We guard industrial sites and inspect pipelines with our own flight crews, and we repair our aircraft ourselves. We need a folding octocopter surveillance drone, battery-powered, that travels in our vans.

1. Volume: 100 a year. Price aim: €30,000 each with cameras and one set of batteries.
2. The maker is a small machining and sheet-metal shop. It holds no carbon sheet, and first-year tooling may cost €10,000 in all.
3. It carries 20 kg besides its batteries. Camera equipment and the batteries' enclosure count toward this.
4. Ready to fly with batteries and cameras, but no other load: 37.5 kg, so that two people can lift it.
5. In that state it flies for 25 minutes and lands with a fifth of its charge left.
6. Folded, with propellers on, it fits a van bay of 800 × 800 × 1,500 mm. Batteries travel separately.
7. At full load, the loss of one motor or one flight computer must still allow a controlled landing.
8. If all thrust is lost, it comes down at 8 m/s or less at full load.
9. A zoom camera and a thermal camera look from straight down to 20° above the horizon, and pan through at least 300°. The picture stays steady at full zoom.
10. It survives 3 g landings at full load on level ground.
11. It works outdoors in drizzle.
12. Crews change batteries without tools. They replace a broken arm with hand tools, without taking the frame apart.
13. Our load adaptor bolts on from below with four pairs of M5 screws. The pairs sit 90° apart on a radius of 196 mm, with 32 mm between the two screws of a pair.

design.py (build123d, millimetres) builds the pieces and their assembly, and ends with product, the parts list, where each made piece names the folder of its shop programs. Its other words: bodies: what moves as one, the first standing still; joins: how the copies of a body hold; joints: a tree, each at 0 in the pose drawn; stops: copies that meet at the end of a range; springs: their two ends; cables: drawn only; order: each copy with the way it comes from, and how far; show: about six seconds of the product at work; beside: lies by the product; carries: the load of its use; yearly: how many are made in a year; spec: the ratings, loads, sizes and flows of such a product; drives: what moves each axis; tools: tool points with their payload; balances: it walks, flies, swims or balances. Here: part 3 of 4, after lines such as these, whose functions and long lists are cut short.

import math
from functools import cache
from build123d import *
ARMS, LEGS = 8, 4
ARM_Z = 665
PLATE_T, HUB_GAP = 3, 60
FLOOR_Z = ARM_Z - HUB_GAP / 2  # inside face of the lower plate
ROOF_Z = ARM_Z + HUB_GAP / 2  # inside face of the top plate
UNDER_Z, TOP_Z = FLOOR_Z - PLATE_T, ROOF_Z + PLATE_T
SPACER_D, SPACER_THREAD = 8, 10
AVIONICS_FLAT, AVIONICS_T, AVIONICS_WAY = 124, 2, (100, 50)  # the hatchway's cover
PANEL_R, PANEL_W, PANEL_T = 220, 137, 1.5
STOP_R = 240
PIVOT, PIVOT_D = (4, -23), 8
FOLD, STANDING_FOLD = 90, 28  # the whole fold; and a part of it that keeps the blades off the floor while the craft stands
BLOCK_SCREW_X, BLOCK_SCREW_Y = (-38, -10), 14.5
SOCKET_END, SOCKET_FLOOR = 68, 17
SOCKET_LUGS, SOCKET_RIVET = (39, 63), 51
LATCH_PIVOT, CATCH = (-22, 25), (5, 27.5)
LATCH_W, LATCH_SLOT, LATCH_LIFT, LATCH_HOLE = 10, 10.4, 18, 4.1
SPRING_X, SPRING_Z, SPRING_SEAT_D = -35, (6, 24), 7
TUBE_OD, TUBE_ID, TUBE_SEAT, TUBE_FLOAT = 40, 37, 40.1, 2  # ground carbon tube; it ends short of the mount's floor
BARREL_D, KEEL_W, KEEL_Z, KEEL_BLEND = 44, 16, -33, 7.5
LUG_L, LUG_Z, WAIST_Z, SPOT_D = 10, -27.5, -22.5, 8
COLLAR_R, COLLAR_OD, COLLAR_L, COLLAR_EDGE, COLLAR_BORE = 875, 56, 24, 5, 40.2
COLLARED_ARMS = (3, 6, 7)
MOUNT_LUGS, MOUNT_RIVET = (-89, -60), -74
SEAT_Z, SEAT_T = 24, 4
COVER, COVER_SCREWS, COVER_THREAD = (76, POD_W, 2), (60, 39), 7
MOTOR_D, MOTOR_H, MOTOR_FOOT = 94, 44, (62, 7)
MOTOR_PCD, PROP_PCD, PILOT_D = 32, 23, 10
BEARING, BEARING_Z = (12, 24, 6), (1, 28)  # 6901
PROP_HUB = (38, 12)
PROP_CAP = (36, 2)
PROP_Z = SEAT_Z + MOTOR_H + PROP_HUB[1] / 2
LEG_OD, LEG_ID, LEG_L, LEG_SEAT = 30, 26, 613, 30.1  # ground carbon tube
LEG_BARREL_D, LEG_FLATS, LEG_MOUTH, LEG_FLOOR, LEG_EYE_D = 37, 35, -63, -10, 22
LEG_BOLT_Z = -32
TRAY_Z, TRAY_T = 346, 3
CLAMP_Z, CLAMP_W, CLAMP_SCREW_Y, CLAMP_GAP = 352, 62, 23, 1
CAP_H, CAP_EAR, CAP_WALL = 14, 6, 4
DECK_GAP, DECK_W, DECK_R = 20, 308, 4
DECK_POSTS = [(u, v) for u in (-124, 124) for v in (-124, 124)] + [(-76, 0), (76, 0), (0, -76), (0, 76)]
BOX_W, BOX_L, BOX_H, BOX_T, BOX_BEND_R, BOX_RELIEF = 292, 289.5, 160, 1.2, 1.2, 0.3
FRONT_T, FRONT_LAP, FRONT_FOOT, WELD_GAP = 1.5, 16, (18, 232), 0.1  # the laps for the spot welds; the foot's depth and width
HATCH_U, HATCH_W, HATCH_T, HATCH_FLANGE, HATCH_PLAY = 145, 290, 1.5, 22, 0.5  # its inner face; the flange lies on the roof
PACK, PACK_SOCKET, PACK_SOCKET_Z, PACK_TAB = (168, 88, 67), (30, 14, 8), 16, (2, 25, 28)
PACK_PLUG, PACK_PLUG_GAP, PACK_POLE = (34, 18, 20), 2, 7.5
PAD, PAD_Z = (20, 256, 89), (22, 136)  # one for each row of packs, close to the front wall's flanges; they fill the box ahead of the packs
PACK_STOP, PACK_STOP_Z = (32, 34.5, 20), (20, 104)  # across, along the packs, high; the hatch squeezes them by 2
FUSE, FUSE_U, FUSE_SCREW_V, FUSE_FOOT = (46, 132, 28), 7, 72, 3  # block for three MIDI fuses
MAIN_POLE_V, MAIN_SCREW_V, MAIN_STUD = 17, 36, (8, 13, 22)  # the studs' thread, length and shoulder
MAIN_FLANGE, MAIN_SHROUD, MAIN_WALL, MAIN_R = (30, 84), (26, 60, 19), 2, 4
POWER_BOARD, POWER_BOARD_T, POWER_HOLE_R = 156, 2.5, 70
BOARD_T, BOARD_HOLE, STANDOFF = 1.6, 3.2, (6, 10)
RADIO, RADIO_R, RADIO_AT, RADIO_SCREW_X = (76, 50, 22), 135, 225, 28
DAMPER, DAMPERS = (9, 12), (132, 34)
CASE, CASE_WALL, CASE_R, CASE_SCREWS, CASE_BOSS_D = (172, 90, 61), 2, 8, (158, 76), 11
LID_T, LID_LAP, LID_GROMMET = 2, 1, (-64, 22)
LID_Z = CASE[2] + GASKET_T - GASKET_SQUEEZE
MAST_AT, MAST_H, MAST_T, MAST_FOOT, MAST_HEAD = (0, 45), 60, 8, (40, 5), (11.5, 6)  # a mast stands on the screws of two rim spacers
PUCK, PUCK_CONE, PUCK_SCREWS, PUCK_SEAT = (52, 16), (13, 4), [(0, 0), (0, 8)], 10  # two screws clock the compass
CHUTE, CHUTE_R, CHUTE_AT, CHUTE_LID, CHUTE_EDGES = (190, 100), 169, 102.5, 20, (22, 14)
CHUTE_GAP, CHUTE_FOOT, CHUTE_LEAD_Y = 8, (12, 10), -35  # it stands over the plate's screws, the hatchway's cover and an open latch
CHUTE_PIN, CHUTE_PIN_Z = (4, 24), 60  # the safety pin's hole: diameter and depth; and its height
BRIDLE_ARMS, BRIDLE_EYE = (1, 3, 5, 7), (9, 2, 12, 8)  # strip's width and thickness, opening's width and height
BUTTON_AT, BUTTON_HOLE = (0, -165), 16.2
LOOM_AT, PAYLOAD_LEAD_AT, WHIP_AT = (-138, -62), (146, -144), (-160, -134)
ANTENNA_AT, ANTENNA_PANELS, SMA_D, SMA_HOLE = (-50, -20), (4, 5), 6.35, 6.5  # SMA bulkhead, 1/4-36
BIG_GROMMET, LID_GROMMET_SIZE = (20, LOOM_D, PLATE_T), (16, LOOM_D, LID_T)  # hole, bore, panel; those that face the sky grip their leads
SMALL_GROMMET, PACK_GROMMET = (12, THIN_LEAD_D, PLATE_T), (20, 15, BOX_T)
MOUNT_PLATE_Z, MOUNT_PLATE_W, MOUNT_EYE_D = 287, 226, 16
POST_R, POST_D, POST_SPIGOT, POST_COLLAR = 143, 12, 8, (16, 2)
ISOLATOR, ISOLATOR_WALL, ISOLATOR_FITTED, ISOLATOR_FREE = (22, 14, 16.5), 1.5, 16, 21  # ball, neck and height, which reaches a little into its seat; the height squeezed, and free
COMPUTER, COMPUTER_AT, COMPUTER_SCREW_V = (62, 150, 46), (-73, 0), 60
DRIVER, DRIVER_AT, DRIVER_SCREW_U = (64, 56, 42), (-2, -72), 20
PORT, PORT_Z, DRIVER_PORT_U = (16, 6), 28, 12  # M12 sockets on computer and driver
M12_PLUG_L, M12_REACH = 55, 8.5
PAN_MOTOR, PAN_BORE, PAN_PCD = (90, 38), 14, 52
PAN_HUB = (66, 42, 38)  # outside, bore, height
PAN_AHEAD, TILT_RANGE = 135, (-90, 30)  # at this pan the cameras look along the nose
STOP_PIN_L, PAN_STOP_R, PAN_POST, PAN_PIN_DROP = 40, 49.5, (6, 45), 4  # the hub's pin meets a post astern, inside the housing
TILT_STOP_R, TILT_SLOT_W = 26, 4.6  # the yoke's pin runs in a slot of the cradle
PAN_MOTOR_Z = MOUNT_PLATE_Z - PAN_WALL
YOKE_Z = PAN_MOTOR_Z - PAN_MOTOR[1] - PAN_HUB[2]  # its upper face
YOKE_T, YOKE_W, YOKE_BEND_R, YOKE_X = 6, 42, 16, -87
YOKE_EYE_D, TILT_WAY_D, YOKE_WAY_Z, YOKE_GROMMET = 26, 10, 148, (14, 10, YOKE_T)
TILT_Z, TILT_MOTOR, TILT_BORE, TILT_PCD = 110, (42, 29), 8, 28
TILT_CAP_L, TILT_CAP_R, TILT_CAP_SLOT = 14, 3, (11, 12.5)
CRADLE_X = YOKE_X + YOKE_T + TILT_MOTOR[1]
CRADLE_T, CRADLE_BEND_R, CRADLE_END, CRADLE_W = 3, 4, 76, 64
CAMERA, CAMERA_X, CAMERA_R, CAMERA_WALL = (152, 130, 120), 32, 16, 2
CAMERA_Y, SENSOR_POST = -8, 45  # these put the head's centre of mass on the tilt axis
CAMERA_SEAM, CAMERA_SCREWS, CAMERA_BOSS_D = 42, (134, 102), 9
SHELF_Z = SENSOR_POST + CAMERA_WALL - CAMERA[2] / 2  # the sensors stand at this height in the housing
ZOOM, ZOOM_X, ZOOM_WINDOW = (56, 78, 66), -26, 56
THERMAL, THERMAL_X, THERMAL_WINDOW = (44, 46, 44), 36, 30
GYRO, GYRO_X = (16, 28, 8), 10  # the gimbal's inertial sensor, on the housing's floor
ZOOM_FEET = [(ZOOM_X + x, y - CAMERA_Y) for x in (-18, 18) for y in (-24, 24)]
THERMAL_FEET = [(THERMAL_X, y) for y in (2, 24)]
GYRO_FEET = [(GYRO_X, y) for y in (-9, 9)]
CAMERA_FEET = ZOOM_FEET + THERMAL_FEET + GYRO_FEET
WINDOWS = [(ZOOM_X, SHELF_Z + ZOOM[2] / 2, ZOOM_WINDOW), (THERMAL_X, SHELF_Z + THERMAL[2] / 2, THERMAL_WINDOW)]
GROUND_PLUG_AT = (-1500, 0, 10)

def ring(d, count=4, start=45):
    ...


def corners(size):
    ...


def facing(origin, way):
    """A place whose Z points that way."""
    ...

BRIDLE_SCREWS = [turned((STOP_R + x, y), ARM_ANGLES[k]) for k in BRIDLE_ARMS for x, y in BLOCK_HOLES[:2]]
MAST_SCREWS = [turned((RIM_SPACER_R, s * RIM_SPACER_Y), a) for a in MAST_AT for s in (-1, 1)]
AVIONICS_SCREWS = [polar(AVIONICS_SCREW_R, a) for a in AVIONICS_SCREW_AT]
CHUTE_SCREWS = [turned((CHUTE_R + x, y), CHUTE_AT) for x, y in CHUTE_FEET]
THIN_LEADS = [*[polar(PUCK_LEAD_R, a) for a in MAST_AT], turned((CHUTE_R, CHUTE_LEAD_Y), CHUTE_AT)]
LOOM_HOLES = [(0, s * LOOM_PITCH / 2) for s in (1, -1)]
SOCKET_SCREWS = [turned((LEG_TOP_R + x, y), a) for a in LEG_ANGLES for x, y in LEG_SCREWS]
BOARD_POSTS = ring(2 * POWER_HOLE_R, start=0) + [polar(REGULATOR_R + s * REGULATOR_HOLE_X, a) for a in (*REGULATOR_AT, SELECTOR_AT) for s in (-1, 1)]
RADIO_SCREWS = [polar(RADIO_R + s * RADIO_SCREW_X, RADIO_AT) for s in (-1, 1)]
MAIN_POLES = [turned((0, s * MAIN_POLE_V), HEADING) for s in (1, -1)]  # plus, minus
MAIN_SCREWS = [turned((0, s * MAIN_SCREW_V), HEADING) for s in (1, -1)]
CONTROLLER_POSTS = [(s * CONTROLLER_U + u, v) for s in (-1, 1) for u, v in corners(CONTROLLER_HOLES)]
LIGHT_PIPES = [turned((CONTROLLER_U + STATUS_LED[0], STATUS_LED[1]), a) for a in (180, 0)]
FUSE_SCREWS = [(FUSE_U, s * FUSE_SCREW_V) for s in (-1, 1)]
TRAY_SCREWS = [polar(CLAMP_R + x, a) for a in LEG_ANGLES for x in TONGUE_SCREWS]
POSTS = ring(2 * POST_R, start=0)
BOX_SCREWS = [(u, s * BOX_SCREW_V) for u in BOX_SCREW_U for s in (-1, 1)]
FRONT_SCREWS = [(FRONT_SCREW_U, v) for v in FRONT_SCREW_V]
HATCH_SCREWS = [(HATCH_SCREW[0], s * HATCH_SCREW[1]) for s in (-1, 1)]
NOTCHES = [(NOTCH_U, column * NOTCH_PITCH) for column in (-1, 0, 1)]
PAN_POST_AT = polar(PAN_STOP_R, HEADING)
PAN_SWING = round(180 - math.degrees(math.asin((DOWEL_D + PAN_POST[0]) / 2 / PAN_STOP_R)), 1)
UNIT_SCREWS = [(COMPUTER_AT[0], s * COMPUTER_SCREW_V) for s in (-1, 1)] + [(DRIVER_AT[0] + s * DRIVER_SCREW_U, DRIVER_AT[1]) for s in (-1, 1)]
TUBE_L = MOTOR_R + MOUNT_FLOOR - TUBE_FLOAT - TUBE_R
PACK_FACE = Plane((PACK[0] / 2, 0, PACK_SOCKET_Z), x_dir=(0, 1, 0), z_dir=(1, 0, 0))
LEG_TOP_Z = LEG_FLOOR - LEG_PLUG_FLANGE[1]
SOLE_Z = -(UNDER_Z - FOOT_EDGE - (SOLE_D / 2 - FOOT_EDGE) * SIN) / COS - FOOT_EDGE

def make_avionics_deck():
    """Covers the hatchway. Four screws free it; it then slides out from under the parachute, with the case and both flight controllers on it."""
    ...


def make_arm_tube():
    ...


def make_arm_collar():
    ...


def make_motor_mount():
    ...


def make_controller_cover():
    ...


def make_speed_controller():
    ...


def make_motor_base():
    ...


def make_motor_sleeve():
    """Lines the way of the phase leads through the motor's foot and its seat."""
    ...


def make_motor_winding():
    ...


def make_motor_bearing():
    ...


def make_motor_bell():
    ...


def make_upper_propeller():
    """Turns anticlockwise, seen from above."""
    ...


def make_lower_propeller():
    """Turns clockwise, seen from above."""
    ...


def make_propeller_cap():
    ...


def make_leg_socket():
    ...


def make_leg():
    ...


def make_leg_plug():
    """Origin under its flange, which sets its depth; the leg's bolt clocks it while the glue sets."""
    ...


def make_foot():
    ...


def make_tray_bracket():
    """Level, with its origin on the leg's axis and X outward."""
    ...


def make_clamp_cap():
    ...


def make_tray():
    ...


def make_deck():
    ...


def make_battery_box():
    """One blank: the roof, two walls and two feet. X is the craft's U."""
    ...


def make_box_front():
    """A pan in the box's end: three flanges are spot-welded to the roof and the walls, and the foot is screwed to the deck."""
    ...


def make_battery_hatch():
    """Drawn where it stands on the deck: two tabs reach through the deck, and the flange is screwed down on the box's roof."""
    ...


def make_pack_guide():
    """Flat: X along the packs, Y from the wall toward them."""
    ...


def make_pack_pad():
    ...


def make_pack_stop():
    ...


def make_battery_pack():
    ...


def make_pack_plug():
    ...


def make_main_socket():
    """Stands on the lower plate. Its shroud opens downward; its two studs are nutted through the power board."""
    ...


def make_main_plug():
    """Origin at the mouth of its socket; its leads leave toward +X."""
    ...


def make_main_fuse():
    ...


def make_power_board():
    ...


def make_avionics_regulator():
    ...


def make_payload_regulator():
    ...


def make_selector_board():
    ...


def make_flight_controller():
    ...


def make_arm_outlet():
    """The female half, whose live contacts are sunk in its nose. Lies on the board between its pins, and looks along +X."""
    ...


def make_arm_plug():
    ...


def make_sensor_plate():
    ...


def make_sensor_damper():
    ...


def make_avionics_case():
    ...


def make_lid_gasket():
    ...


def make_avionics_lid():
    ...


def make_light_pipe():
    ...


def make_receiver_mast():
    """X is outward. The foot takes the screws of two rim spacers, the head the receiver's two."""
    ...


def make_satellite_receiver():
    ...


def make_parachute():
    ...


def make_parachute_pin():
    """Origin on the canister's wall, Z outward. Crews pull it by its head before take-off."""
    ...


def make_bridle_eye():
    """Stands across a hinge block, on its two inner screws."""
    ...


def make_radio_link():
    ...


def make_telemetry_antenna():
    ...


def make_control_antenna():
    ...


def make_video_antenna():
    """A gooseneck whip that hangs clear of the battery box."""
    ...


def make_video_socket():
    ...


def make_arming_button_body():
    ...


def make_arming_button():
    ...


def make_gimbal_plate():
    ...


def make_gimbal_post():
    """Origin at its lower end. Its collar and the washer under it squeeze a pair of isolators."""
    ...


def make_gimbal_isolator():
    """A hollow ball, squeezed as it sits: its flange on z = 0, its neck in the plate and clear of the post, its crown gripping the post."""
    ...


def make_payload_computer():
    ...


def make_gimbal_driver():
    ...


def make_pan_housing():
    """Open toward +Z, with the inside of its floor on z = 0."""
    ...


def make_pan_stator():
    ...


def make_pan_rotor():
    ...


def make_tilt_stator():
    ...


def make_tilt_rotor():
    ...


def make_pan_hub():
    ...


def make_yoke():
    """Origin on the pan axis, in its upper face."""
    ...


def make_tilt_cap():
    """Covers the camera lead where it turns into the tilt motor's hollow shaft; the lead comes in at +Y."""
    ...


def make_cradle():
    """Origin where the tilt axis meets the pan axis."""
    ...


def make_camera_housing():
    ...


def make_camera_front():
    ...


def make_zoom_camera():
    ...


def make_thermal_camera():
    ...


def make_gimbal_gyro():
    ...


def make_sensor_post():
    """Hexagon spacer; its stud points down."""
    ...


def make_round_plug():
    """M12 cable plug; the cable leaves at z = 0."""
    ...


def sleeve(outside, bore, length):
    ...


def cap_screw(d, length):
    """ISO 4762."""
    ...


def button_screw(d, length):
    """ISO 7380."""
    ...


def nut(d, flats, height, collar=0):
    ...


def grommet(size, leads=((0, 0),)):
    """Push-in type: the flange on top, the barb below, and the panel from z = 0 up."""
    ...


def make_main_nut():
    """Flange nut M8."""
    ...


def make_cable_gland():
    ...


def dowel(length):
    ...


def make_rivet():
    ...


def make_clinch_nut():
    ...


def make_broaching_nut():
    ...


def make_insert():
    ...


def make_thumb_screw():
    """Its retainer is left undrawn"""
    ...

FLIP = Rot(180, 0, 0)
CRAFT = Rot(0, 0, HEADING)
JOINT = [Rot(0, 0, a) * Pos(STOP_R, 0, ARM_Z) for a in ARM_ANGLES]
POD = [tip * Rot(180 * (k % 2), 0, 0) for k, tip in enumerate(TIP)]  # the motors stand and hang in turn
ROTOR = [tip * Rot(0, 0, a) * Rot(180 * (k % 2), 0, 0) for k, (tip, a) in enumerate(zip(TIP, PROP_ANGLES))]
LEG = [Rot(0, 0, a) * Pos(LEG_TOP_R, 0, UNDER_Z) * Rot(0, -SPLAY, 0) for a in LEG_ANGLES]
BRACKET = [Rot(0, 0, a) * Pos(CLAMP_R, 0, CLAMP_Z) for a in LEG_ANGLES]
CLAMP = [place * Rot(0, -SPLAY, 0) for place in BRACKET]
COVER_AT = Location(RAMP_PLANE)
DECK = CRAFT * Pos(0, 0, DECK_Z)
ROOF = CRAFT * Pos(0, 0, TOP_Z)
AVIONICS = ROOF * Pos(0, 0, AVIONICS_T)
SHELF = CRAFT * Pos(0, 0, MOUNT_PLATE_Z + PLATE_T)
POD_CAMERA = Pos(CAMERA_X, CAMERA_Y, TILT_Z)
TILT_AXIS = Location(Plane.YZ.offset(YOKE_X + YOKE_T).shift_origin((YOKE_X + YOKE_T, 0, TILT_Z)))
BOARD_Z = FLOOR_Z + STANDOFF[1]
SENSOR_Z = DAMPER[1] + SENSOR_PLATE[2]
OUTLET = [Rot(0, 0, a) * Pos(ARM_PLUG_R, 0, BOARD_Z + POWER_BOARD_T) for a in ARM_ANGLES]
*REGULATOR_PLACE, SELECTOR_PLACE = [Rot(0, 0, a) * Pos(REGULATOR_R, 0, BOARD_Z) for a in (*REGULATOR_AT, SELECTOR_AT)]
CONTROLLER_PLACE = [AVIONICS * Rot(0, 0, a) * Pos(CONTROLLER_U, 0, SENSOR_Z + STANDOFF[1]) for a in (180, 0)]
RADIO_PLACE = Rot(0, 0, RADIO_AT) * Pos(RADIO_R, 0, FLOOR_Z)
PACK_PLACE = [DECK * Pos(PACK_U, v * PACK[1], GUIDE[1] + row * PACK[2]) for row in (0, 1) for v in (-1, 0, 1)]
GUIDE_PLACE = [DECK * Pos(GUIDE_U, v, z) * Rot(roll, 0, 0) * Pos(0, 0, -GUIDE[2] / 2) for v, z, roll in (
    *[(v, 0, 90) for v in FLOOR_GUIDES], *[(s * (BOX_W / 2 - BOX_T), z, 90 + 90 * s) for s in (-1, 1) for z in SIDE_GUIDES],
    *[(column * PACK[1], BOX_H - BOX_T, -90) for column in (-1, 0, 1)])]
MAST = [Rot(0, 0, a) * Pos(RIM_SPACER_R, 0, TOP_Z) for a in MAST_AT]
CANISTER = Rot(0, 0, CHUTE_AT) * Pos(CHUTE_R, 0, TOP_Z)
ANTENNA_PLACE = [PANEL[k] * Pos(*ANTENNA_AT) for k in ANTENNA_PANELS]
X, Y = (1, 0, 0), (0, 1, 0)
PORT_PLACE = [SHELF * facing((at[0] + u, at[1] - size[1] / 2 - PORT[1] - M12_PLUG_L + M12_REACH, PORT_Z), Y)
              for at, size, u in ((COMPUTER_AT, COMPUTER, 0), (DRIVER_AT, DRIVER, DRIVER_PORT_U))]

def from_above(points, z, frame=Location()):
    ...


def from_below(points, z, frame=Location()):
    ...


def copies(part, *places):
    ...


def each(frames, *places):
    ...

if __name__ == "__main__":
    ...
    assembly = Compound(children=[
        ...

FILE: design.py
        *copies(cap_screw(4, 16), each(JOINT, *[facing((x, KEEL_W / 2, LUG_Z), Y) for x in SOCKET_LUGS])),  # Socket screw
        *copies(make_rivet(), each(JOINT, facing((SOCKET_RIVET, BARREL_D / 2, 0), Y))),  # Socket rivet
        *copies(make_arm_tube(), each(JOINT, Pos(SOCKET_FLOOR, 0, 0))),  # Arm tube
        *copies(make_arm_collar(), each([JOINT[k] for k in COLLARED_ARMS], facing((COLLAR_R - STOP_R, 0, 0), X))),  # Arm collar

        *copies(make_motor_mount(), POD),  # Motor mount
        *copies(cap_screw(4, 16), each(POD, *[facing((x, KEEL_W / 2, LUG_Z), Y) for x in MOUNT_LUGS])),  # Mount screw
        *copies(make_rivet(), each(POD, facing((MOUNT_RIVET, BARREL_D / 2, 0), Y))),  # Mount rivet
        *copies(make_controller_cover(), each(POD, COVER_AT)),  # Controller cover
        *copies(make_speed_controller(), each(POD, COVER_AT * FLIP)),  # Speed controller
        *copies(button_screw(3, 8), each(POD, *from_above(corners(COVER_SCREWS), COVER[2], COVER_AT))),  # Cover screw
        *copies(make_motor_base(), each(POD, Pos(0, 0, SEAT_Z))),  # Motor base
        *copies(make_motor_sleeve(), each(POD, Pos(0, 0, SEAT_Z))),  # Motor sleeve
        *copies(make_motor_winding(), each(POD, Pos(0, 0, SEAT_Z))),  # Motor winding
        *copies(make_motor_bearing(), each(POD, *[Pos(0, 0, SEAT_Z + z) for z in BEARING_Z])),  # Motor bearing
        *copies(cap_screw(4, 10), each(POD, *from_below(ring(MOTOR_PCD), SEAT_Z - SEAT_T))),  # Motor screw
        *copies(make_motor_bell(), each(ROTOR, Pos(0, 0, SEAT_Z))),  # Motor bell
        *copies(make_upper_propeller(), each(ROTOR[0::2], Pos(0, 0, PROP_Z))),  # Upper propeller
        *copies(make_lower_propeller(), each(ROTOR[1::2], Pos(0, 0, PROP_Z) * FLIP)),  # Lower propeller
        *copies(make_propeller_cap(), each(ROTOR, Pos(0, 0, PROP_Z + PROP_HUB[1] / 2))),  # Propeller cap
        *copies(button_screw(4, 20), each(ROTOR, *from_above(ring(PROP_PCD), PROP_Z + PROP_HUB[1] / 2 + PROP_CAP[1]))),  # Propeller screw

        *copies(make_leg_socket(), LEG),  # Leg socket
        *copies(button_screw(4, 10), from_above(SOCKET_SCREWS, FLOOR_Z)),  # Leg socket screw
        *copies(make_leg(), each(LEG, Pos(0, 0, LEG_TOP_Z))),  # Leg
        *copies(make_leg_plug(), each(LEG, Pos(0, 0, LEG_TOP_Z) * FLIP)),  # Leg plug
        *copies(cap_screw(5, 45), each(LEG, facing((LEG_FLATS / 2, 0, LEG_BOLT_Z), X))),  # Leg bolt
        *copies(nut(5, 8, 4.7, 1.5), each(LEG, facing((-LEG_FLATS / 2, 0, LEG_BOLT_Z), (-1, 0, 0)))),  # Leg nut
        *copies(make_foot(), each(LEG, Pos(0, 0, SOLE_Z))),  # Foot
        *copies(make_tray_bracket(), BRACKET),  # Tray bracket
        *copies(make_clamp_cap(), CLAMP),  # Clamp cap
        *copies(cap_screw(4, 16), each(CLAMP, *[facing((CLAMP_GAP / 2 + CAP_EAR, s * CLAMP_SCREW_Y, 0), X) for s in (-1, 1)])),  # Clamp screw
        Pos(0, 0, TRAY_Z) * make_tray(),  # Tray-1
        *copies(button_screw(4, 10), from_above(TRAY_SCREWS + POSTS, TRAY_Z + TRAY_T)),  # Tray screw
        DECK * make_deck(),  # Deck-1
        *copies(sleeve(SPACER_D, 4, DECK_GAP), from_above(DECK_POSTS, TRAY_Z + TRAY_T, CRAFT)),  # Deck spacer
        *copies(button_screw(4, 10), from_above(DECK_POSTS, 0, DECK), from_below(DECK_POSTS, TRAY_Z, CRAFT)),  # Deck screw

        DECK * make_battery_box(),  # Battery box-1
        DECK * make_box_front(),  # Box front-1
        *copies(make_clinch_nut(), from_above(BOX_SCREWS, BOX_T, DECK), from_below(HATCH_SCREWS, BOX_H - BOX_T, DECK), from_above(FRONT_SCREWS, FRONT_T, DECK)),  # Box nut
        *copies(button_screw(4, 8), from_below(BOX_SCREWS + FRONT_SCREWS, -PLATE_T, DECK)),  # Box screw
        DECK * make_battery_hatch(),  # Battery hatch-1
        *copies(make_thumb_screw(), from_above(HATCH_SCREWS, BOX_H + HATCH_T, DECK)),  # Hatch screw
        *copies(make_pack_guide(), GUIDE_PLACE),  # Pack guide
        *copies(make_pack_pad(), [DECK * Pos(FRONT_T - BOX_W / 2, 0, z) * Rot(0, 90, 0) for z in PAD_Z]),  # Pack pad
        *copies(make_pack_stop(), [DECK * Pos(HATCH_U, s * PACK[1] / 2, z) * Rot(0, 0, 90) for s in (-1, 1) for z in PACK_STOP_Z]),  # Pack stop
        *copies(make_battery_pack(), PACK_PLACE),  # Battery pack
        *copies(make_pack_plug(), each(PACK_PLACE, Location(PACK_FACE.offset(PACK_PLUG_GAP)))),  # Pack plug

        *copies(grommet(PACK_GROMMET), from_above(NOTCHES, BOX_H - BOX_T, DECK)),  # Pack grommet
        DECK * Pos(FUSE_U, 0, BOX_H) * make_main_fuse(),  # Main fuse-1
        *copies(button_screw(4, 10), from_below(FUSE_SCREWS, BOX_H - BOX_T, DECK)),  # Fuse screw
        *copies(nut(4, 7, 3.2, 1.8), from_above(FUSE_SCREWS, BOX_H + FUSE_FOOT, DECK)),  # Fuse nut

        CRAFT * Pos(0, 0, FLOOR_Z) * make_main_socket(),  # Main socket-1
        CRAFT * Pos(0, 0, FLOOR_Z - MAIN_SHROUD[2]) * make_main_plug(),  # Main plug-1
        Pos(0, 0, BOARD_Z) * make_power_board(),  # Power board-1
        *copies(make_main_nut(), from_above(MAIN_POLES, BOARD_Z + POWER_BOARD_T)),  # Main nut
        *copies(make_arm_outlet(), OUTLET),  # Arm outlet
        *copies(make_arm_plug(), OUTLET),  # Arm plug
        *copies(make_avionics_regulator(), REGULATOR_PLACE[:2]),  # Avionics regulator
        REGULATOR_PLACE[2] * make_payload_regulator(),  # Payload regulator-1
        SELECTOR_PLACE * make_selector_board(),  # Selector board-1
        *copies(sleeve(STANDOFF[0], 3, STANDOFF[1]), from_above(BOARD_POSTS, FLOOR_Z), from_above(CONTROLLER_POSTS, SENSOR_Z, AVIONICS)),  # Standoff
        *copies(button_screw(3, 8), from_below(BOARD_POSTS + RADIO_SCREWS + MAIN_SCREWS, UNDER_Z)),  # Floor screw
        *copies(button_screw(3, 6), from_above(BOARD_POSTS[:4], BOARD_Z + POWER_BOARD_T), from_above(BOARD_POSTS[4:], BOARD_Z + BOARD_T),
                from_above(CONTROLLER_POSTS, SENSOR_Z + STANDOFF[1] + BOARD_T, AVIONICS)),  # Board screw
        RADIO_PLACE * make_radio_link(),  # Radio link-1
        ANTENNA_PLACE[0] * Pos(0, 0, PANEL_T) * make_control_antenna(),  # Control antenna-1
        ANTENNA_PLACE[1] * Pos(0, 0, PANEL_T) * make_telemetry_antenna(),  # Telemetry antenna-1
        Pos(*WHIP_AT, UNDER_Z) * make_video_socket(),  # Video socket-1
        Pos(*WHIP_AT, UNDER_Z) * make_video_antenna(),  # Video antenna-1
        *copies(nut(SMA_D, 8, 2), each(ANTENNA_PLACE, FLIP), from_above([WHIP_AT], FLOOR_Z)),  # Antenna nut
        Pos(*LOOM_AT, ROOF_Z) * CRAFT * grommet(BIG_GROMMET, LOOM_HOLES),  # Large grommet-1
        *copies(grommet(SMALL_GROMMET), from_above(THIN_LEADS, ROOF_Z)),  # Small grommet
        Pos(*PAYLOAD_LEAD_AT, UNDER_Z) * FLIP * make_cable_gland(),  # Cable gland-1
        Pos(*PAYLOAD_LEAD_AT, FLOOR_Z) * nut(12, 18, 5),  # Gland nut-1

        ROOF * make_avionics_deck(),  # Avionics deck-1
        *copies(button_screw(4, 8), from_above(AVIONICS_SCREWS, TOP_Z + AVIONICS_T)),  # Avionics deck screw
        *copies(make_sensor_damper(), from_above(corners(DAMPERS), 0, AVIONICS)),  # Sensor damper
        AVIONICS * Pos(0, 0, DAMPER[1]) * make_sensor_plate(),  # Sensor plate-1
        *copies(button_screw(3, 6), from_below(CONTROLLER_POSTS, DAMPER[1], AVIONICS), from_above(corners(DAMPERS), SENSOR_Z, AVIONICS)),  # Sensor plate screw
        *copies(make_flight_controller(), CONTROLLER_PLACE),  # Flight controller
        AVIONICS * make_avionics_case(),  # Avionics case-1
        *copies(make_insert(), from_above(corners(CASE_SCREWS), CASE[2], AVIONICS), from_below(corners(CASE_SCREWS), 0, AVIONICS)),  # Case insert
        *copies(button_screw(3, 6), from_below(corners(CASE_SCREWS), -AVIONICS_T, AVIONICS)),  # Case screw
        *copies(button_screw(3, 6), from_below(corners(DAMPERS), -AVIONICS_T, AVIONICS)),  # Damper screw
        AVIONICS * Pos(0, 0, CASE[2]) * make_lid_gasket(),  # Lid gasket-1
        AVIONICS * Pos(0, 0, LID_Z) * make_avionics_lid(),  # Avionics lid-1
        AVIONICS * Pos(*LID_GROMMET, LID_Z) * grommet(LID_GROMMET_SIZE, LOOM_HOLES),  # Lid grommet-1
        *copies(button_screw(3, 6), from_above(corners(CASE_SCREWS), LID_Z + LID_T, AVIONICS)),  # Lid screw
        *copies(make_light_pipe(), from_above(LIGHT_PIPES, LID_Z + LID_T, AVIONICS)),  # Light pipe
        *copies(make_receiver_mast(), MAST),  # Receiver mast
        *copies(button_screw(4, 16), from_above(MAST_SCREWS, TOP_Z + MAST_FOOT[1])),  # Roof screw
        *copies(make_satellite_receiver(), each(MAST, Pos(0, 0, MAST_H))),  # Satellite receiver
        *copies(cap_screw(3, 16), each(MAST, *from_above(PUCK_SCREWS, MAST_H + PUCK_SEAT))),  # Receiver screw
        CANISTER * make_parachute(),  # Parachute-1
        CANISTER * facing((CHUTE[0] / 2 - 1.5, 0, CHUTE_PIN_Z), X) * make_parachute_pin(),  # Parachute pin-1
        *copies(make_broaching_nut(), from_below(CHUTE_SCREWS, ROOF_Z)),  # Parachute nut
        *copies(make_broaching_nut(), from_below(AVIONICS_SCREWS, ROOF_Z)),  # Avionics deck nut
        *copies(button_screw(4, 16), from_above(CHUTE_SCREWS, TOP_Z + CHUTE_FOOT[1])),  # Parachute screw
        *copies(make_bridle_eye(), each([JOINT[k] for k in BRIDLE_ARMS], Pos(BLOCK_SCREW_X[0], 0, TOP_Z - ARM_Z))),  # Bridle eye
        *copies(button_screw(4, 12), from_above(BRIDLE_SCREWS, TOP_Z + BRIDLE_EYE[1])),  # Bridle screw
        Pos(*BUTTON_AT, TOP_Z) * make_arming_button_body(),  # Arming switch-1
        Pos(*BUTTON_AT, TOP_Z) * make_arming_button(),  # Arming button-1
        Pos(*BUTTON_AT, ROOF_Z) * FLIP * nut(16, 18, 3),  # Switch nut-1

        *copies(make_gimbal_post(), from_above(POSTS, MOUNT_PLATE_Z - ISOLATOR_FITTED)),  # Gimbal post
        *copies(make_gimbal_isolator(), from_below(POSTS, MOUNT_PLATE_Z)),  # Gimbal isolator
        *copies(make_gimbal_isolator(), from_above(POSTS, MOUNT_PLATE_Z + PLATE_T)),  # Rebound isolator
        *copies(sleeve(POST_COLLAR[0], 4.3, 1), from_below(POSTS, MOUNT_PLATE_Z - ISOLATOR_FITTED)),  # Post washer
        *copies(button_screw(4, 8), from_below(POSTS, MOUNT_PLATE_Z - ISOLATOR_FITTED - 1)),  # Post screw
        CRAFT * Pos(0, 0, MOUNT_PLATE_Z) * make_gimbal_plate(),  # Gimbal plate-1
        SHELF * Pos(*COMPUTER_AT) * make_payload_computer(),  # Payload computer-1
        SHELF * Pos(*DRIVER_AT) * make_gimbal_driver(),  # Gimbal driver-1
        *copies(button_screw(3, 8), from_below(UNIT_SCREWS, -PLATE_T, SHELF)),  # Unit screw
        Pos(0, 0, PAN_MOTOR_Z) * FLIP * make_pan_housing(),  # Pan housing-1
        Pos(0, 0, PAN_MOTOR_Z) * FLIP * make_pan_stator(),  # Pan stator-1
        Pos(0, 0, PAN_MOTOR_Z) * FLIP * make_pan_rotor(),  # Pan rotor-1
        *copies(button_screw(4, 10), from_above(ring(PAN_PCD), MOUNT_PLATE_Z + PLATE_T)),  # Pan screw
        Pos(*PAN_POST_AT, PAN_MOTOR_Z) * FLIP * sleeve(PAN_POST[0], 3, PAN_POST[1]),  # Stop post-1
        Pos(*PAN_POST_AT, MOUNT_PLATE_Z + PLATE_T) * button_screw(3, 12),  # Stop screw-1
        Pos(0, 0, YOKE_Z) * make_pan_hub(),  # Pan hub-1
        *copies(dowel(STOP_PIN_L), [facing((0, PAN_STOP_R + PAN_POST[0] / 2 - STOP_PIN_L, YOKE_Z + PAN_HUB[2] - PAN_PIN_DROP), Y),
                                    facing((YOKE_X, 0, TILT_Z + TILT_STOP_R), X)]),  # Stop pin
        Pos(0, 0, YOKE_Z) * make_yoke(),  # Yoke-1
        facing((YOKE_X + YOKE_T, 0, YOKE_WAY_Z), (-1, 0, 0)) * grommet(YOKE_GROMMET),  # Yoke grommet-1
        *copies(cap_screw(4, 50), from_below(ring(PAN_PCD), YOKE_Z - YOKE_T)),  # Yoke screw
        TILT_AXIS * make_tilt_stator(),  # Tilt stator-1
        TILT_AXIS * make_tilt_rotor(),  # Tilt rotor-1
        TILT_AXIS * Pos(0, 0, -YOKE_T) * Rot(0, 180, 0) * make_tilt_cap(),  # Tilt cap-1
        *copies(button_screw(3, 25), from_below(ring(TILT_PCD), -YOKE_T - TILT_CAP_L, TILT_AXIS)),  # Tilt screw
        Pos(0, 0, TILT_Z) * make_cradle(),  # Cradle-1
        *copies(button_screw(3, 8), from_above(ring(TILT_PCD), TILT_MOTOR[1] + CRADLE_T, TILT_AXIS)),  # Cradle screw
        *copies(sleeve(TILT_WAY_D - 0.1, TILT_BORE, YOKE_T), from_above([(0, 0)], -YOKE_T, TILT_AXIS), from_above([(0, 0)], TILT_MOTOR[1], TILT_AXIS)),  # Lead bush
        POD_CAMERA * make_camera_housing(),  # Camera housing-1
        POD_CAMERA * make_camera_front(),  # Camera front-1
        *copies(make_insert(), [POD_CAMERA * facing((x, CAMERA_SEAM, z), Y) for x, z in corners(CAMERA_SCREWS)]),  # Camera insert
        *copies(cap_screw(3, 12), [POD_CAMERA * facing((x, CAMERA_SEAM + 8, z), Y) for x, z in corners(CAMERA_SCREWS)]),  # Front screw
        POD_CAMERA * Pos(ZOOM_X, 0, SHELF_Z) * make_zoom_camera(),  # Zoom camera-1
        POD_CAMERA * Pos(THERMAL_X, 0, SHELF_Z) * make_thermal_camera(),  # Thermal camera-1
        *copies(make_sensor_post(), from_below(ZOOM_FEET + THERMAL_FEET, SHELF_Z, POD_CAMERA)),  # Sensor post
        POD_CAMERA * Pos(GYRO_X, 0, SHELF_Z - SENSOR_POST) * make_gimbal_gyro(),  # Gimbal gyro-1
        *copies(cap_screw(3, 10), from_below(CAMERA_FEET, -CAMERA[2] / 2 - CRADLE_T, POD_CAMERA)),  # Camera screw
        POD_CAMERA * facing((WINDOWS[0][0], CAMERA[1] / 2 - CAMERA_WALL, WINDOWS[0][1]), Y) * sleeve(ZOOM_WINDOW, 0, CAMERA_WALL),  # Zoom window-1
        POD_CAMERA * facing((WINDOWS[1][0], CAMERA[1] / 2 - CAMERA_WALL, WINDOWS[1][1]), Y) * sleeve(THERMAL_WINDOW, 0, CAMERA_WALL),  # Thermal window-1
        *copies(make_round_plug(), [facing(GROUND_PLUG_AT, (-1, 0, 0)), PORT_PLACE[0]]),  # Ground plug
        PORT_PLACE[1] * make_round_plug(),  # Payload plug-1
    ])


# ---------------------------------------------------------------- the product
def spot(frame, *point):
    return [round(v, 2) for v in (frame * Pos(*point)).position]


def way(frame, *direction):
    return [round(v, 4) for v in ((frame * Pos(*direction)).position - frame.position).normalized()]


def names(piece, first, last=None):
    return [f"{piece}-{n}" for n in range(first, (last or first) + 1)]


def share(k, **counts):
    """The copies that belong to arm or leg k."""
    return [name for piece, n in counts.items() for name in names(piece.replace("_", " "), k * n + 1, k * n + n)]


def made(material, finish, **more):
    return {"material": material, "finish": finish, **more}


def bought(name, material, finish, grams, *threads, **more):
    return {"bought": name, "material": material, "finish": finish, "grams": grams, **({"threads": list(threads)} if threads else {}), **more}


def thread(d, start, end, male=False, pitch=None):
    return {"male": male, "d": d, "pitch": pitch or {3: 0.5, 4: 0.7, 6: 1}[d], "from": list(start), "to": list(end)}


def holes(d, points, z0, z1):
    return [thread(d, (x, y, z0), (x, y, z1)) for x, y in points]


def port_thread(u, size):
    mouth = -size[1] / 2 - PORT[1]
    return thread(12, (u, mouth, PORT_Z), (u, mouth + M12_REACH + 1, PORT_Z), pitch=1)


PLUG_THREAD = thread(12, (0, 0, M12_PLUG_L - M12_REACH), (0, 0, M12_PLUG_L), True, 1)
CARBON, BLACK, BRIGHT, WHITE = "#17181b plastic", "#1b1c1f anodised", "aluminium", "#eef0f2 paint"
LAMINATE, AL6061, AL7075, AL5052 = "phenolic laminate", "aluminium 6061-T6", "aluminium 7075-T6", "aluminium 5052-H32"
MOTOR = "brushless outrunner motor 8120, 100 KV, 12S, 70 A peak, 3000 W"
PAN = "hollow-shaft gimbal motor 90 x 38 with bearings and magnetic encoder, 48 V, 0.9 N m at 0.7 A and 7 W"
TILT = "hollow-shaft gimbal motor 42 x 29 with bearings and magnetic encoder, 48 V, 0.2 N m at 0.9 A and 11 W"
SWITCH = "sealed panel push button 16 mm, latching, flush, one gold changeover contact"
MAIN = "anti-spark battery connector, two poles, keyed and latching, 100 V, 300 A, 600 A for ten seconds"
XT = "XT90 connector, 40 A steady, 90 A peak"
BALL = f"hollow silicone damper ball for a {ISOLATOR[1]} mm hole, {ISOLATOR_FREE} high when free"
SMA_PITCH = 0.706

PIECES = {
    "Lower plate": made(LAMINATE, CARBON), "Top plate": made(LAMINATE, CARBON), "Side panel": made(LAMINATE, CARBON), "Antenna panel": made(LAMINATE, CARBON),
    "Deck": made(LAMINATE, CARBON), "Avionics deck": made(LAMINATE, CARBON), "Gimbal plate": made(LAMINATE, CARBON), "Sensor plate": made(LAMINATE, CARBON),
    "Tray": made(AL7075, BLACK), "Hub spacer": made(AL6061, BRIGHT), "Hinge block": made(AL6061, BRIGHT), "Arm socket": made(AL6061, BRIGHT), "Latch lever": made(AL7075, BRIGHT),
    "Latch spring": made("stainless steel 304", "stainless steel"), "Arm collar": made("ASA", "#b4b8be plastic"),
    "Motor mount": made(AL6061, BLACK), "Controller cover": made("aluminium 6063-T6", BLACK), "Propeller cap": made(AL5052, BLACK),
    "Leg socket": made(AL6061, BRIGHT), "Leg plug": made(AL6061, BRIGHT), "Tray bracket": made(AL6061, BRIGHT), "Clamp cap": made(AL6061, BRIGHT),
    "Battery box": made(AL5052, WHITE), "Box front": made(AL5052, WHITE), "Battery hatch": made(AL5052, WHITE), "Pack pad": made("foam", "black foam"), "Pack stop": made("foam", "black foam"),
    "Pack guide": made("foam", "black foam"), "Lid gasket": made("silicone", "black rubber"),
    "Power board": made("FR4", "green"), "Avionics regulator": made("FR4", "green"), "Payload regulator": made("FR4", "green"), "Flight controller": made("FR4", "green"),
    "Selector board": made("FR4", "green"),
    "Avionics case": made("PA12", "#202226 plastic"), "Avionics lid": made(AL5052, BRIGHT), "Receiver mast": made(AL6061, BLACK),
    "Gimbal post": made(AL6061, BLACK), "Pan housing": made("aluminium 3003-H14", BLACK), "Pan hub": made(AL6061, BLACK),
    "Yoke": made(AL5052, BLACK), "Cradle": made(AL5052, BLACK), "Tilt cap": made(AL6061, BLACK),
    "Camera housing": made("PA12", WHITE), "Camera front": made("PA12", WHITE),
}
for piece, entry in PIECES.items():
    entry["folder"] = piece.lower().replace(" ", "_")
# Screws without a locknut go in with medium-strength locking compound
for standard, finish, pieces in [
    ("ISO7380 M4x10", "blackened steel", ["Lower plate screw", "Top plate screw", "Leg socket screw", "Tray screw", "Deck screw", "Fuse screw", "Pan screw"]),
    ("ISO7380 M4x8", "blackened steel", ["Post screw", "Avionics deck screw"]), ("ISO7380 M4x12", "blackened steel", ["Bridle screw"]),
    ("ISO7380 M4x16", "blackened steel", ["Roof screw", "Parachute screw"]), ("ISO7380 M4x20", "blackened steel", ["Propeller screw"]),
    ("ISO7380 M4x8", "stainless steel", ["Box screw"]), ("ISO7380 M3x12", "blackened steel", ["Stop screw"]), ("ISO4762 M3x16", "blackened steel", ["Receiver screw"]),
    ("ISO7380 M3x6", "stainless steel", ["Board screw", "Sensor plate screw", "Damper screw", "Case screw", "Lid screw"]),
    ("ISO7380 M3x8", "blackened steel", ["Cover screw", "Floor screw", "Unit screw", "Cradle screw"]),
    ("ISO7380 M3x25", "blackened steel", ["Tilt screw"]), ("ISO4762 M3x12", "stainless steel", ["Front screw"]), ("ISO4762 M3x10", "blackened steel", ["Camera screw"]),
    ("ISO4762 M4x10", "blackened steel", ["Motor screw"]), ("ISO4762 M4x16", "stainless steel", ["Socket screw", "Clamp screw"]),
    ("ISO4762 M4x16", "blackened steel", ["Mount screw"]), ("ISO4762 M4x50", "blackened steel", ["Yoke screw"]), ("ISO4762 M5x45", "blackened steel", ["Leg bolt"]),
    ("ISO7040 M5", "stainless steel", ["Leg nut"]), ("ISO7040 M6", "stainless steel", ["Pivot nut"]), ("ISO10511 M4", "stainless steel", ["Fuse nut"]),
    ("CLINCH M4", "stainless steel", ["Box nut"]), ("INSERT M3x4", "brass", ["Case insert", "Camera insert"]),
]:
    PIECES.update({piece: {"bought": standard, "finish": finish} for piece in pieces})
PIECES.update({
    "Pivot screw": bought("shoulder screw 8 x 40, M6, ISO 7379, 12.9", "alloy steel 12.9", "blackened steel", 23, thread(6, (0, 0, 0), (0, 0, -11), male=True)),
    "Latch pin": bought("hardened dowel pin 4 m6 x 18, stainless C1, ISO 8734", "hardened stainless steel 420, 50 HRC", "stainless steel", 1.8),
    "Catch pin": bought("hardened dowel pin 4 m6 x 26, stainless C1, ISO 8734", "hardened stainless steel 420, 50 HRC", "stainless steel", 2.5),
    "Pivot bush": bought("flanged composite bush 8 x 10 x 7.5, flange 15", "mild steel strip with sintered bronze and PTFE lining", "tin-plated steel", 2.3),
    "Stop pin": bought("hardened dowel pin 4 m6 x 40, stainless C1, ISO 8734", "hardened stainless steel 420, 50 HRC", "stainless steel", 3.9),
    "Stop post": bought("aluminium round spacer M3 x 45, threaded, outside 6", "aluminium", BLACK, 2.7, *holes(3, [(0, 0)], 0, 12)),
    "Fold buffer": bought("rubber ferrule for a 17 mm rod, 32 x 24", "rubber EPDM", "black rubber", 17),
    # Carbon tube comes cut to length, with its outside ground to 0.05 under size at most
    "Arm tube": bought(f"roll-wrapped carbon tube {TUBE_OD} x {TUBE_ID} x {TUBE_L}, ground", "carbon fibre", CARBON, 195),
    "Leg": bought(f"roll-wrapped carbon tube {LEG_OD} x {LEG_ID} x {LEG_L}, ground", "carbon fibre", CARBON, 167),
    "Socket rivet": bought("blind rivet 3.2 x 8, dome, stainless, grip 3.5 to 5", "stainless steel 304", "stainless steel", 0.8, set=True),
    "Mount rivet": bought("blind rivet 3.2 x 8, dome, stainless, grip 3.5 to 5", "stainless steel 304", "blackened steel", 0.8, set=True),
    "Speed controller": bought("brushless speed controller 80 A, 12S, PWM and CAN, potted with its capacitors", "epoxy", "black plastic", 80),
    "Motor base": bought(MOTOR, "aluminium", BLACK, 55, *holes(4, ring(MOTOR_PCD), 0, MOTOR_FOOT[1])),
    "Motor sleeve": bought(MOTOR, "silicone", "black rubber", 0.6),
    "Motor winding": bought(MOTOR, "copper and electrical steel", "copper", 290),
    "Motor bearing": bought(MOTOR, "bearing steel", "steel", 11),
    "Motor bell": bought(MOTOR, "aluminium", BLACK, 200, *holes(4, ring(PROP_PCD), MOTOR_H, MOTOR_H - 8)),
    "Upper propeller": bought("carbon propeller 30.5 x 9.7 inch, anticlockwise", "carbon fibre", CARBON, 100),
    "Lower propeller": bought("carbon propeller 30.5 x 9.7 inch, clockwise", "carbon fibre", CARBON, 100),
    "Foot": bought("rubber plug foot for 30 x 26 tube", "rubber EPDM", "black rubber", 28),
    "Deck spacer": bought("aluminium round spacer M4 x 20, threaded, outside 8", "aluminium", BRIGHT, 2, *holes(4, [(0, 0)], 0, DECK_GAP)),
    "Standoff": bought("aluminium round spacer M3 x 10, threaded, outside 6", "aluminium", BRIGHT, 0.6, *holes(3, [(0, 0)], 0, STANDOFF[1])),
    "Hatch screw": bought("captive knurled thumb screw M4 x 6, knob 18 x 14", "PA6", "black plastic", 6, thread(4, (0, 0, 0), (0, 0, -6), male=True)),
    "Battery pack": bought("lithium-polymer battery pack 6S 22.2 V 18 Ah 15C, in a hard plastic case with its socket, pull loop, protection board and thermistor", "lithium-polymer", "#2b2f38 plastic", 2130),
    "Pack plug": bought("anti-spark battery plug, two poles, keyed, angled, 100 V, 120 A, 250 A for ten seconds", "PA6", "black plastic", 18),
    "Main fuse": bought("covered fuse block with a minus bar and three MIDI fuses 200 A 70 V", "PA6-GF30 V0", "black plastic", 160),
    "Main socket": bought(MAIN + ", panel socket with M8 studs", "PA6", "black plastic", 85, *holes(3, [(0, s * MAIN_SCREW_V) for s in (-1, 1)], 0, 7),
                          *[thread(MAIN_STUD[0], (0, s * MAIN_POLE_V, STANDOFF[1]), (0, s * MAIN_POLE_V, STANDOFF[1] + MAIN_STUD[1]), True, 1.25) for s in (-1, 1)]),
    "Main nut": bought("flange lock nut M8, tinned", "brass", "tin", 7.5, thread(MAIN_STUD[0], (0, 0, 0), (0, 0, 8), False, 1.25)),
    "Main plug": bought(MAIN + ", cable plug", "PA6", "black plastic", 75),
    "Arm outlet": bought(XT + ", angled female board socket XT90PW-F", "PA6", "yellow plastic", 8),
    "Arm plug": bought(XT + ", shrouded male cable plug", "PA6", "yellow plastic", 7),
    "Radio link": bought("control, telemetry and video radio, 18 to 60 V, 8 W", "aluminium", "dark grey paint", 95, *holes(3, [(-RADIO_SCREW_X, 0), (RADIO_SCREW_X, 0)], 0, 7)),
    "Control antenna": bought("whip antenna 2.4 GHz with SMA bulkhead", "TPE", "black plastic", 9, thread(SMA_D, (0, 0, 0), (0, 0, -9), True, SMA_PITCH)),
    "Telemetry antenna": bought("whip antenna 900 MHz with SMA bulkhead", "TPE", "black plastic", 16, thread(SMA_D, (0, 0, 0), (0, 0, -9), True, SMA_PITCH)),
    "Video antenna": bought("gooseneck whip antenna 580 MHz with SMA plug", "steel", "black plastic", 90, thread(SMA_D, (0, 0, -2), (0, 0, -9), False, SMA_PITCH)),
    "Video socket": bought("SMA bulkhead socket", "brass", "brass", 3, *[thread(SMA_D, (0, 0, z0), (0, 0, z1), True, SMA_PITCH) for z0, z1 in ((0, 9), (-2, -9))]),
    "Antenna nut": bought("SMA bulkhead nut 1/4-36", "brass", "brass", 0.4, thread(SMA_D, (0, 0, 0), (0, 0, 2), False, SMA_PITCH)),
    "Large grommet": bought("slit sealing grommet for a 20 mm hole and two 5 mm leads, 3 mm panel", "rubber EPDM", "black rubber", 2.8),
    "Small grommet": bought("slit sealing grommet for a 12 mm hole and a 3 mm lead, 3 mm panel", "rubber EPDM", "black rubber", 1.1),
    "Lid grommet": bought("slit sealing grommet for a 16 mm hole and two 5 mm leads, 2 mm panel", "rubber EPDM", "black rubber", 1.5),
    "Pack grommet": bought("rubber grommet for a 20 mm hole, 20 x 15, 1.2 mm panel", "rubber", "black rubber", 1.6),
    "Cable gland": bought("black nylon gland M12 x 1.5 for a lead of 3 to 5 mm", "PA6", "black plastic", 3.9, thread(12, (0, 0, 0), (0, 0, -8), True, 1.5)),
    "Gland nut": bought("nylon locknut M12 x 1.5", "PA6", "black plastic", 1, thread(12, (0, 0, 0), (0, 0, 5), False, 1.5)),
    "Yoke grommet": bought("push-in rubber grommet for a 14 mm hole, 14 x 10, 6 mm panel", "rubber", "black rubber", 1.2),
    "Sensor damper": bought("silicone vibration mount 9 x 12, tapped M3 at both ends", "silicone", "#3a5fa8 rubber", 1.5,
                            *holes(3, [(0, 0)], 0, 5), *holes(3, [(0, 0)], DAMPER[1], DAMPER[1] - 5)),
    "Satellite receiver": bought("satellite receiver with compass, 5 V 0.5 W", "ASA", "black plastic", 32),
    "Parachute": bought("recovery parachute for 60 kg, 12 m2, in a 2.7 litre canister with launcher, trigger, a changeover contact that reports it fired, its own cell, a fall sensor run from that cell, and a hole for its safety pin",
                        "nylon", "black plastic", 1550),
    "Parachute pin": bought("safety pin for the recovery parachute, 4 mm, with spring detent and red head", "PA6", "red plastic", 4),
    **{piece: bought("knurled broaching nut M4 for laminate, 6.4 hole", "stainless steel 303", "stainless steel", 0.9, thread(4, (0, 0, 2), (0, 0, -1.5)))
       for piece in ("Parachute nut", "Avionics deck nut")},
    "Bridle eye": bought("eye strap for 4 mm screws, 29 between holes, 4 kN", "stainless steel 316", "stainless steel", 6),
    "Light pipe": bought("ribbed press-in light pipe 3 x 35", "PC", "clear", 0.3),
    "Arming switch": bought(SWITCH, "stainless steel 304", "stainless steel", 13.7, thread(16, (0, 0, 0), (0, 0, -15), True, 1)),
    "Arming button": bought(SWITCH, "stainless steel 304", "red plastic", 2.3),
    "Switch nut": bought("panel nut M16 x 1", "nickel brass", "nickel", 2.4, thread(16, (0, 0, 0), (0, 0, 3), False, 1)),
    "Gimbal isolator": bought(BALL + ", hard, 2.5 N/mm", "silicone", "black rubber", 2.5),
    "Rebound isolator": bought(BALL + ", soft, 1.25 N/mm", "silicone", "black rubber", 2.5),
    "Post washer": bought("large washer 4.3 x 16 x 1", "stainless steel 304", "stainless steel", 1.5),
    "Payload computer": bought("video encoder and payload computer, 12 V 10 W", "aluminium", BLACK, 340, *holes(3, [(0, -COMPUTER_SCREW_V), (0, COMPUTER_SCREW_V)], 0, 7),
                               port_thread(0, COMPUTER)),
    "Gimbal driver": bought("two-axis brushless gimbal driver with encoder and gyro inputs, 18 to 55 V, 3 A an axis", "aluminium", BLACK, 110, *holes(3, [(-DRIVER_SCREW_U, 0), (DRIVER_SCREW_U, 0)], 0, 7),
                            port_thread(DRIVER_PORT_U, DRIVER)),
    "Pan stator": bought(PAN, "aluminium", BLACK, 270, *holes(4, ring(PAN_PCD), 0, 8)),
    "Pan rotor": bought(PAN, "aluminium", BLACK, 160, *holes(4, ring(PAN_PCD), PAN_MOTOR[1], PAN_MOTOR[1] - 8)),
    "Tilt stator": bought(TILT, "aluminium", BLACK, 75, *holes(3, ring(TILT_PCD), 0, 6)),
    "Tilt rotor": bought(TILT, "aluminium", BLACK, 45, *holes(3, ring(TILT_PCD), TILT_MOTOR[1], TILT_MOTOR[1] - 6)),
    "Zoom camera": bought("30x zoom camera block, 12 V 4 W", "steel", "dark grey paint", 265, *holes(3, [(x - ZOOM_X, y) for x, y in ZOOM_FEET], 0, 7)),
    "Thermal camera": bought("thermal camera core 640 x 512, 12 V 2 W", "aluminium", "dark grey paint", 130, *holes(3, [(0, y) for _, y in THERMAL_FEET], 0, 7)),
    "Gimbal gyro": bought("six-axis inertial sensor for a gimbal driver, cased, 5 V 0.1 W", "aluminium", BLACK, 7, *holes(3, [(x - GYRO_X, y) for x, y in GYRO_FEET], 0, 7)),
    "Zoom window": bought("coated glass window 56 x 2", "glass", "clear", 12),
    "Thermal window": bought("germanium window 30 x 2", "germanium", "#30343c plastic", 7.5),
    "Ground plug": bought("circular cable plug M12 A, 8 pins, straight, 30 V, 2 A", "PA6", "black plastic", 23, PLUG_THREAD),
    "Payload plug": bought("circular cable plug M12 A, 5 pins, straight, 60 V, 4 A", "PA6", "black plastic", 23, PLUG_THREAD),
    "Lead bush": bought("nylon cable bush 10 x 8 x 6", "PA6", "black plastic", 0.2),
    "Sensor post": bought("male-female hexagon standoff M3 x 45 + 6, 5.5 across flats, aluminium", "aluminium", BRIGHT, 3.1,
                          thread(3, (0, 0, 0), (0, 0, -6), male=True), thread(3, (0, 0, SENSOR_POST), (0, 0, SENSOR_POST - 6))),
})

ARM = [f"arm {k + 1}" for k in range(ARMS)]
PROPELLER = [f"{'Lower' if k % 2 else 'Upper'} propeller-{k // 2 + 1}" for k in range(ARMS)]
COLLAR = {k: f"Arm collar-{n + 1}" for n, k in enumerate(COLLARED_ARMS)}
BODIES = {"frame": ["Lower plate-1"]}
JOINTS, STOPS, SPRINGS, DRIVES, JOINS = [], [], [], [], []
for k in range(ARMS):
    n, across = k + 1, way(JOINT[k], *Y)
    BODIES[ARM[k]] = share(k, Arm_socket=1, Pivot_bush=2, Catch_pin=1, Socket_screw=2, Socket_rivet=1, Arm_tube=1, Motor_mount=1, Mount_screw=2, Mount_rivet=1,
                           Controller_cover=1, Speed_controller=1, Cover_screw=4, Motor_base=1, Motor_sleeve=1, Motor_winding=1, Motor_bearing=2, Motor_screw=4)
    BODIES[ARM[k]] += [COLLAR[k]] if k in COLLAR else []
    BODIES[f"lever {n}"] = [f"Latch lever-{n}"]
    BODIES[f"propeller {n}"] = share(k, Motor_bell=1, Propeller_cap=1, Propeller_screw=4) + [PROPELLER[k]]
    JOINTS += [
        {"name": f"latch {n}", "type": "hinge", "on": "frame", "moves": f"lever {n}", "at": spot(JOINT[k], LATCH_PIVOT[0], 0, LATCH_PIVOT[1]),
         "axis": way(JOINT[k], 0, -1, 0), "range": [0, LATCH_LIFT]},
        {"name": f"fold {n}", "type": "hinge", "on": "frame", "moves": ARM[k], "at": spot(JOINT[k], PIVOT[0], 0, PIVOT[1]), "axis": across, "range": [0, FOLD],
         "after": {f"latch {n}": LATCH_LIFT}, "holds_by": [f"Latch lever-{n}", f"Catch pin-{n}"]},
        {"name": f"rotor {n}", "type": "hinge", "on": ARM[k], "moves": f"propeller {n}", "at": spot(POD[k], 0, 0, SEAT_Z), "axis": way(POD[k], 0, 0, 1)}]
    STOPS += [{"joint": f"latch {n}", "at": 0, "between": [f"Latch lever-{n}", f"Catch pin-{n}"]},
              {"joint": f"latch {n}", "at": LATCH_LIFT, "between": [f"Latch lever-{n}", f"Hinge block-{n}"]},
              {"joint": f"fold {n}", "at": 0, "between": [f"Arm socket-{n}", f"Hinge block-{n}"]},
              {"joint": f"fold {n}", "at": FOLD, "between": [f"Arm socket-{n}", f"Fold buffer-{n}"]}]
    SPRINGS.append({"copy": f"Latch spring-{n}", "from": ["frame", spot(JOINT[k], SPRING_X, 0, SPRING_Z[0])], "to": [f"lever {n}", spot(JOINT[k], SPRING_X, 0, SPRING_Z[1])]})
    # 0.095 N m an ampere: 34 A rated, 68 A peak in the phases. On 44.4 V the propeller reaches 3,900 rpm, and gives 132 N for 5.4 N m and 56 A
    DRIVES.append({"joint": f"rotor {n}", "by": [f"Motor winding-{n}", f"Motor bell-{n}"], "rated": 3.2, "peak": 6.5, "speed": 23400})
    JOINS += [[f"Latch pin-{n}", f"Hinge block-{n}", "glue"], [f"Catch pin-{n}", f"Arm socket-{n}", "glue"], [f"Fold buffer-{n}", f"Hinge block-{n}", "press"],
              *[[bush, f"Arm socket-{n}", "press"] for bush in share(k, Pivot_bush=2)],
              [f"Arm tube-{n}", f"Arm socket-{n}", "clamp"], [f"Arm tube-{n}", f"Motor mount-{n}", "clamp"],
              [f"Speed controller-{n}", f"Controller cover-{n}", "glue"],
              [f"Arm outlet-{n}", "Power board-1", "solder"]]
JOINS += [[COLLAR[k], f"Arm tube-{k + 1}", "glue"] for k in COLLAR]
for n in range(1, LEGS + 1):
    JOINS += [[f"Foot-{n}", f"Leg-{n}", "glue"], [f"Leg plug-{n}", f"Leg-{n}", "glue"], [f"Leg-{n}", f"Tray bracket-{n}", "clamp"], [f"Leg-{n}", f"Clamp cap-{n}", "clamp"]]
# Spot welds, 30 apart along the three laps
JOINS += [["Box front-1", "Battery box-1", "weld"]]
JOINS += [[name, "Battery box-1", "press"] for name in names("Box nut", 1, 8)] + [[name, "Box front-1", "press"] for name in names("Box nut", 9, 11)]

JOINS += [[name, "Top plate-1", "press"] for name in names("Parachute nut", 1, 4) + names("Avionics deck nut", 1, 4)]
# The panels are glued upright in the lower plate, so that the top plate finds their tabs
JOINS += [[name, "Lower plate-1", "glue"] for name in names("Side panel", 1, 6) + names("Antenna panel", 1, 2)]
JOINS += [["Stop pin-1", "Pan hub-1", "glue"], ["Stop pin-2", "Yoke-1", "glue"]]
# A spring detent holds the safety pin until it is pulled by hand
JOINS += [["Parachute pin-1", "Parachute-1", "press"]]
JOINS += [[name, "Avionics lid-1", "press"] for name in names("Light pipe", 1, 2)] + [["Lead bush-1", "Yoke-1", "glue"], ["Lead bush-2", "Cradle-1", "glue"]]
# The knurled inserts are pushed in hot
JOINS += [[name, "Avionics case-1", "press"] for name in names("Case insert", 1, 8)] + [[name, "Camera housing-1", "press"] for name in names("Camera insert", 1, 4)]
JOINS += [[name, "Deck-1", "glue"] for name in names("Pack guide", 1, 4)] + [[f"{name} window-1", "Camera front-1", "glue"] for name in ("Zoom", "Thermal")]
JOINS += [[name, wall, "glue"] for wall, foam in (("Battery box-1", names("Pack guide", 5, 11)), ("Box front-1", names("Pack pad", 1, 2)), ("Battery hatch-1", names("Pack stop", 1, 4)))
          for name in foam]
JOINS += [[name, plate, "snap"] for plate, grommets in (
    ("Top plate-1", ["Large grommet-1", *names("Small grommet", 1, 3)]), ("Avionics lid-1", ["Lid grommet-1"]), ("Yoke-1", ["Yoke grommet-1"])) for name in grommets]
# These plugs hold by their sprung contacts, and are pulled by hand
JOINS += [["Main plug-1", "Main socket-1", "press"], *[[f"Arm plug-{n}", f"Arm outlet-{n}", "press"] for n in range(1, ARMS + 1)],
          *[[f"Pack plug-{n}", f"Battery pack-{n}", "press"] for n in range(1, len(PACK_PLACE) + 1)]]

BODIES["pan"] = ["Pan rotor-1", "Pan hub-1", "Yoke-1", "Yoke grommet-1", "Lead bush-1", *names("Yoke screw", 1, 4), "Tilt stator-1", "Tilt cap-1", *names("Tilt screw", 1, 4),
                 *names("Stop pin", 1, 2)]
BODIES["camera"] = ["Tilt rotor-1", "Cradle-1", "Lead bush-2", *names("Sensor post", 1, 6), *names("Cradle screw", 1, 4), "Camera housing-1", "Camera front-1", *names("Camera insert", 1, 4),
                    *names("Front screw", 1, 4), "Zoom camera-1", "Thermal camera-1", "Gimbal gyro-1", *names("Camera screw", 1, 8), "Zoom window-1", "Thermal window-1"]
BODIES["button"] = ["Arming button-1"]
PAN_RANGE = [round(PAN_AHEAD + s * PAN_SWING, 1) for s in (-1, 1)]
JOINTS += [{"name": "pan", "type": "hinge", "on": "frame", "moves": "pan", "at": [0, 0, PAN_MOTOR_Z], "axis": [0, 0, 1], "range": PAN_RANGE},
           {"name": "tilt", "type": "hinge", "on": "pan", "moves": "camera", "at": [CRADLE_X, 0, TILT_Z], "axis": [1, 0, 0], "range": list(TILT_RANGE)},
           {"name": "arming", "type": "slide", "on": "frame", "moves": "button", "at": [*BUTTON_AT, TOP_Z + 2], "axis": [0, 0, -1], "range": [0, 2.5],
            "holds_by": ["Arming switch-1", "Arming button-1"]}]
STOPS += [{"joint": joint, "at": end, "between": pair} for joint, ends, pair in (
    ("pan", PAN_RANGE, ["Stop pin-1", "Stop post-1"]), ("tilt", TILT_RANGE, ["Cradle-1", "Stop pin-2"])) for end in ends]
DRIVES += [{"joint": "pan", "by": ["Pan stator-1", "Pan rotor-1"], "rated": 0.9, "peak": 1.8, "speed": 120},
           {"joint": "tilt", "by": ["Tilt stator-1", "Tilt rotor-1"], "rated": 0.2, "peak": 0.4, "speed": 120}]

# ---- Order of assembly
ABOVE, BELOW = [0, 0, 1], [0, 0, -1]


def put(pieces, direction=None, travel=30, **more):
    return {"put": [pieces] if isinstance(pieces, str) else pieces, **({"from": direction, "travel": travel} if direction else {}), **more}


def group(name, *steps):
    return {"group": name, "steps": list(steps)}


def hinge_steps(k):
    n = k + 1
    return [group(f"hinge {n}", put(f"Hinge block-{n}"), put(f"Latch spring-{n}", ABOVE), put(f"Latch lever-{n}", ABOVE), put(f"Latch pin-{n}", way(JOINT[k], *Y), 35)),
            put(f"@hinge {n}", ABOVE, 70), put(share(k, Lower_plate_screw=4), BELOW), put(f"Fold buffer-{n}", BELOW)]
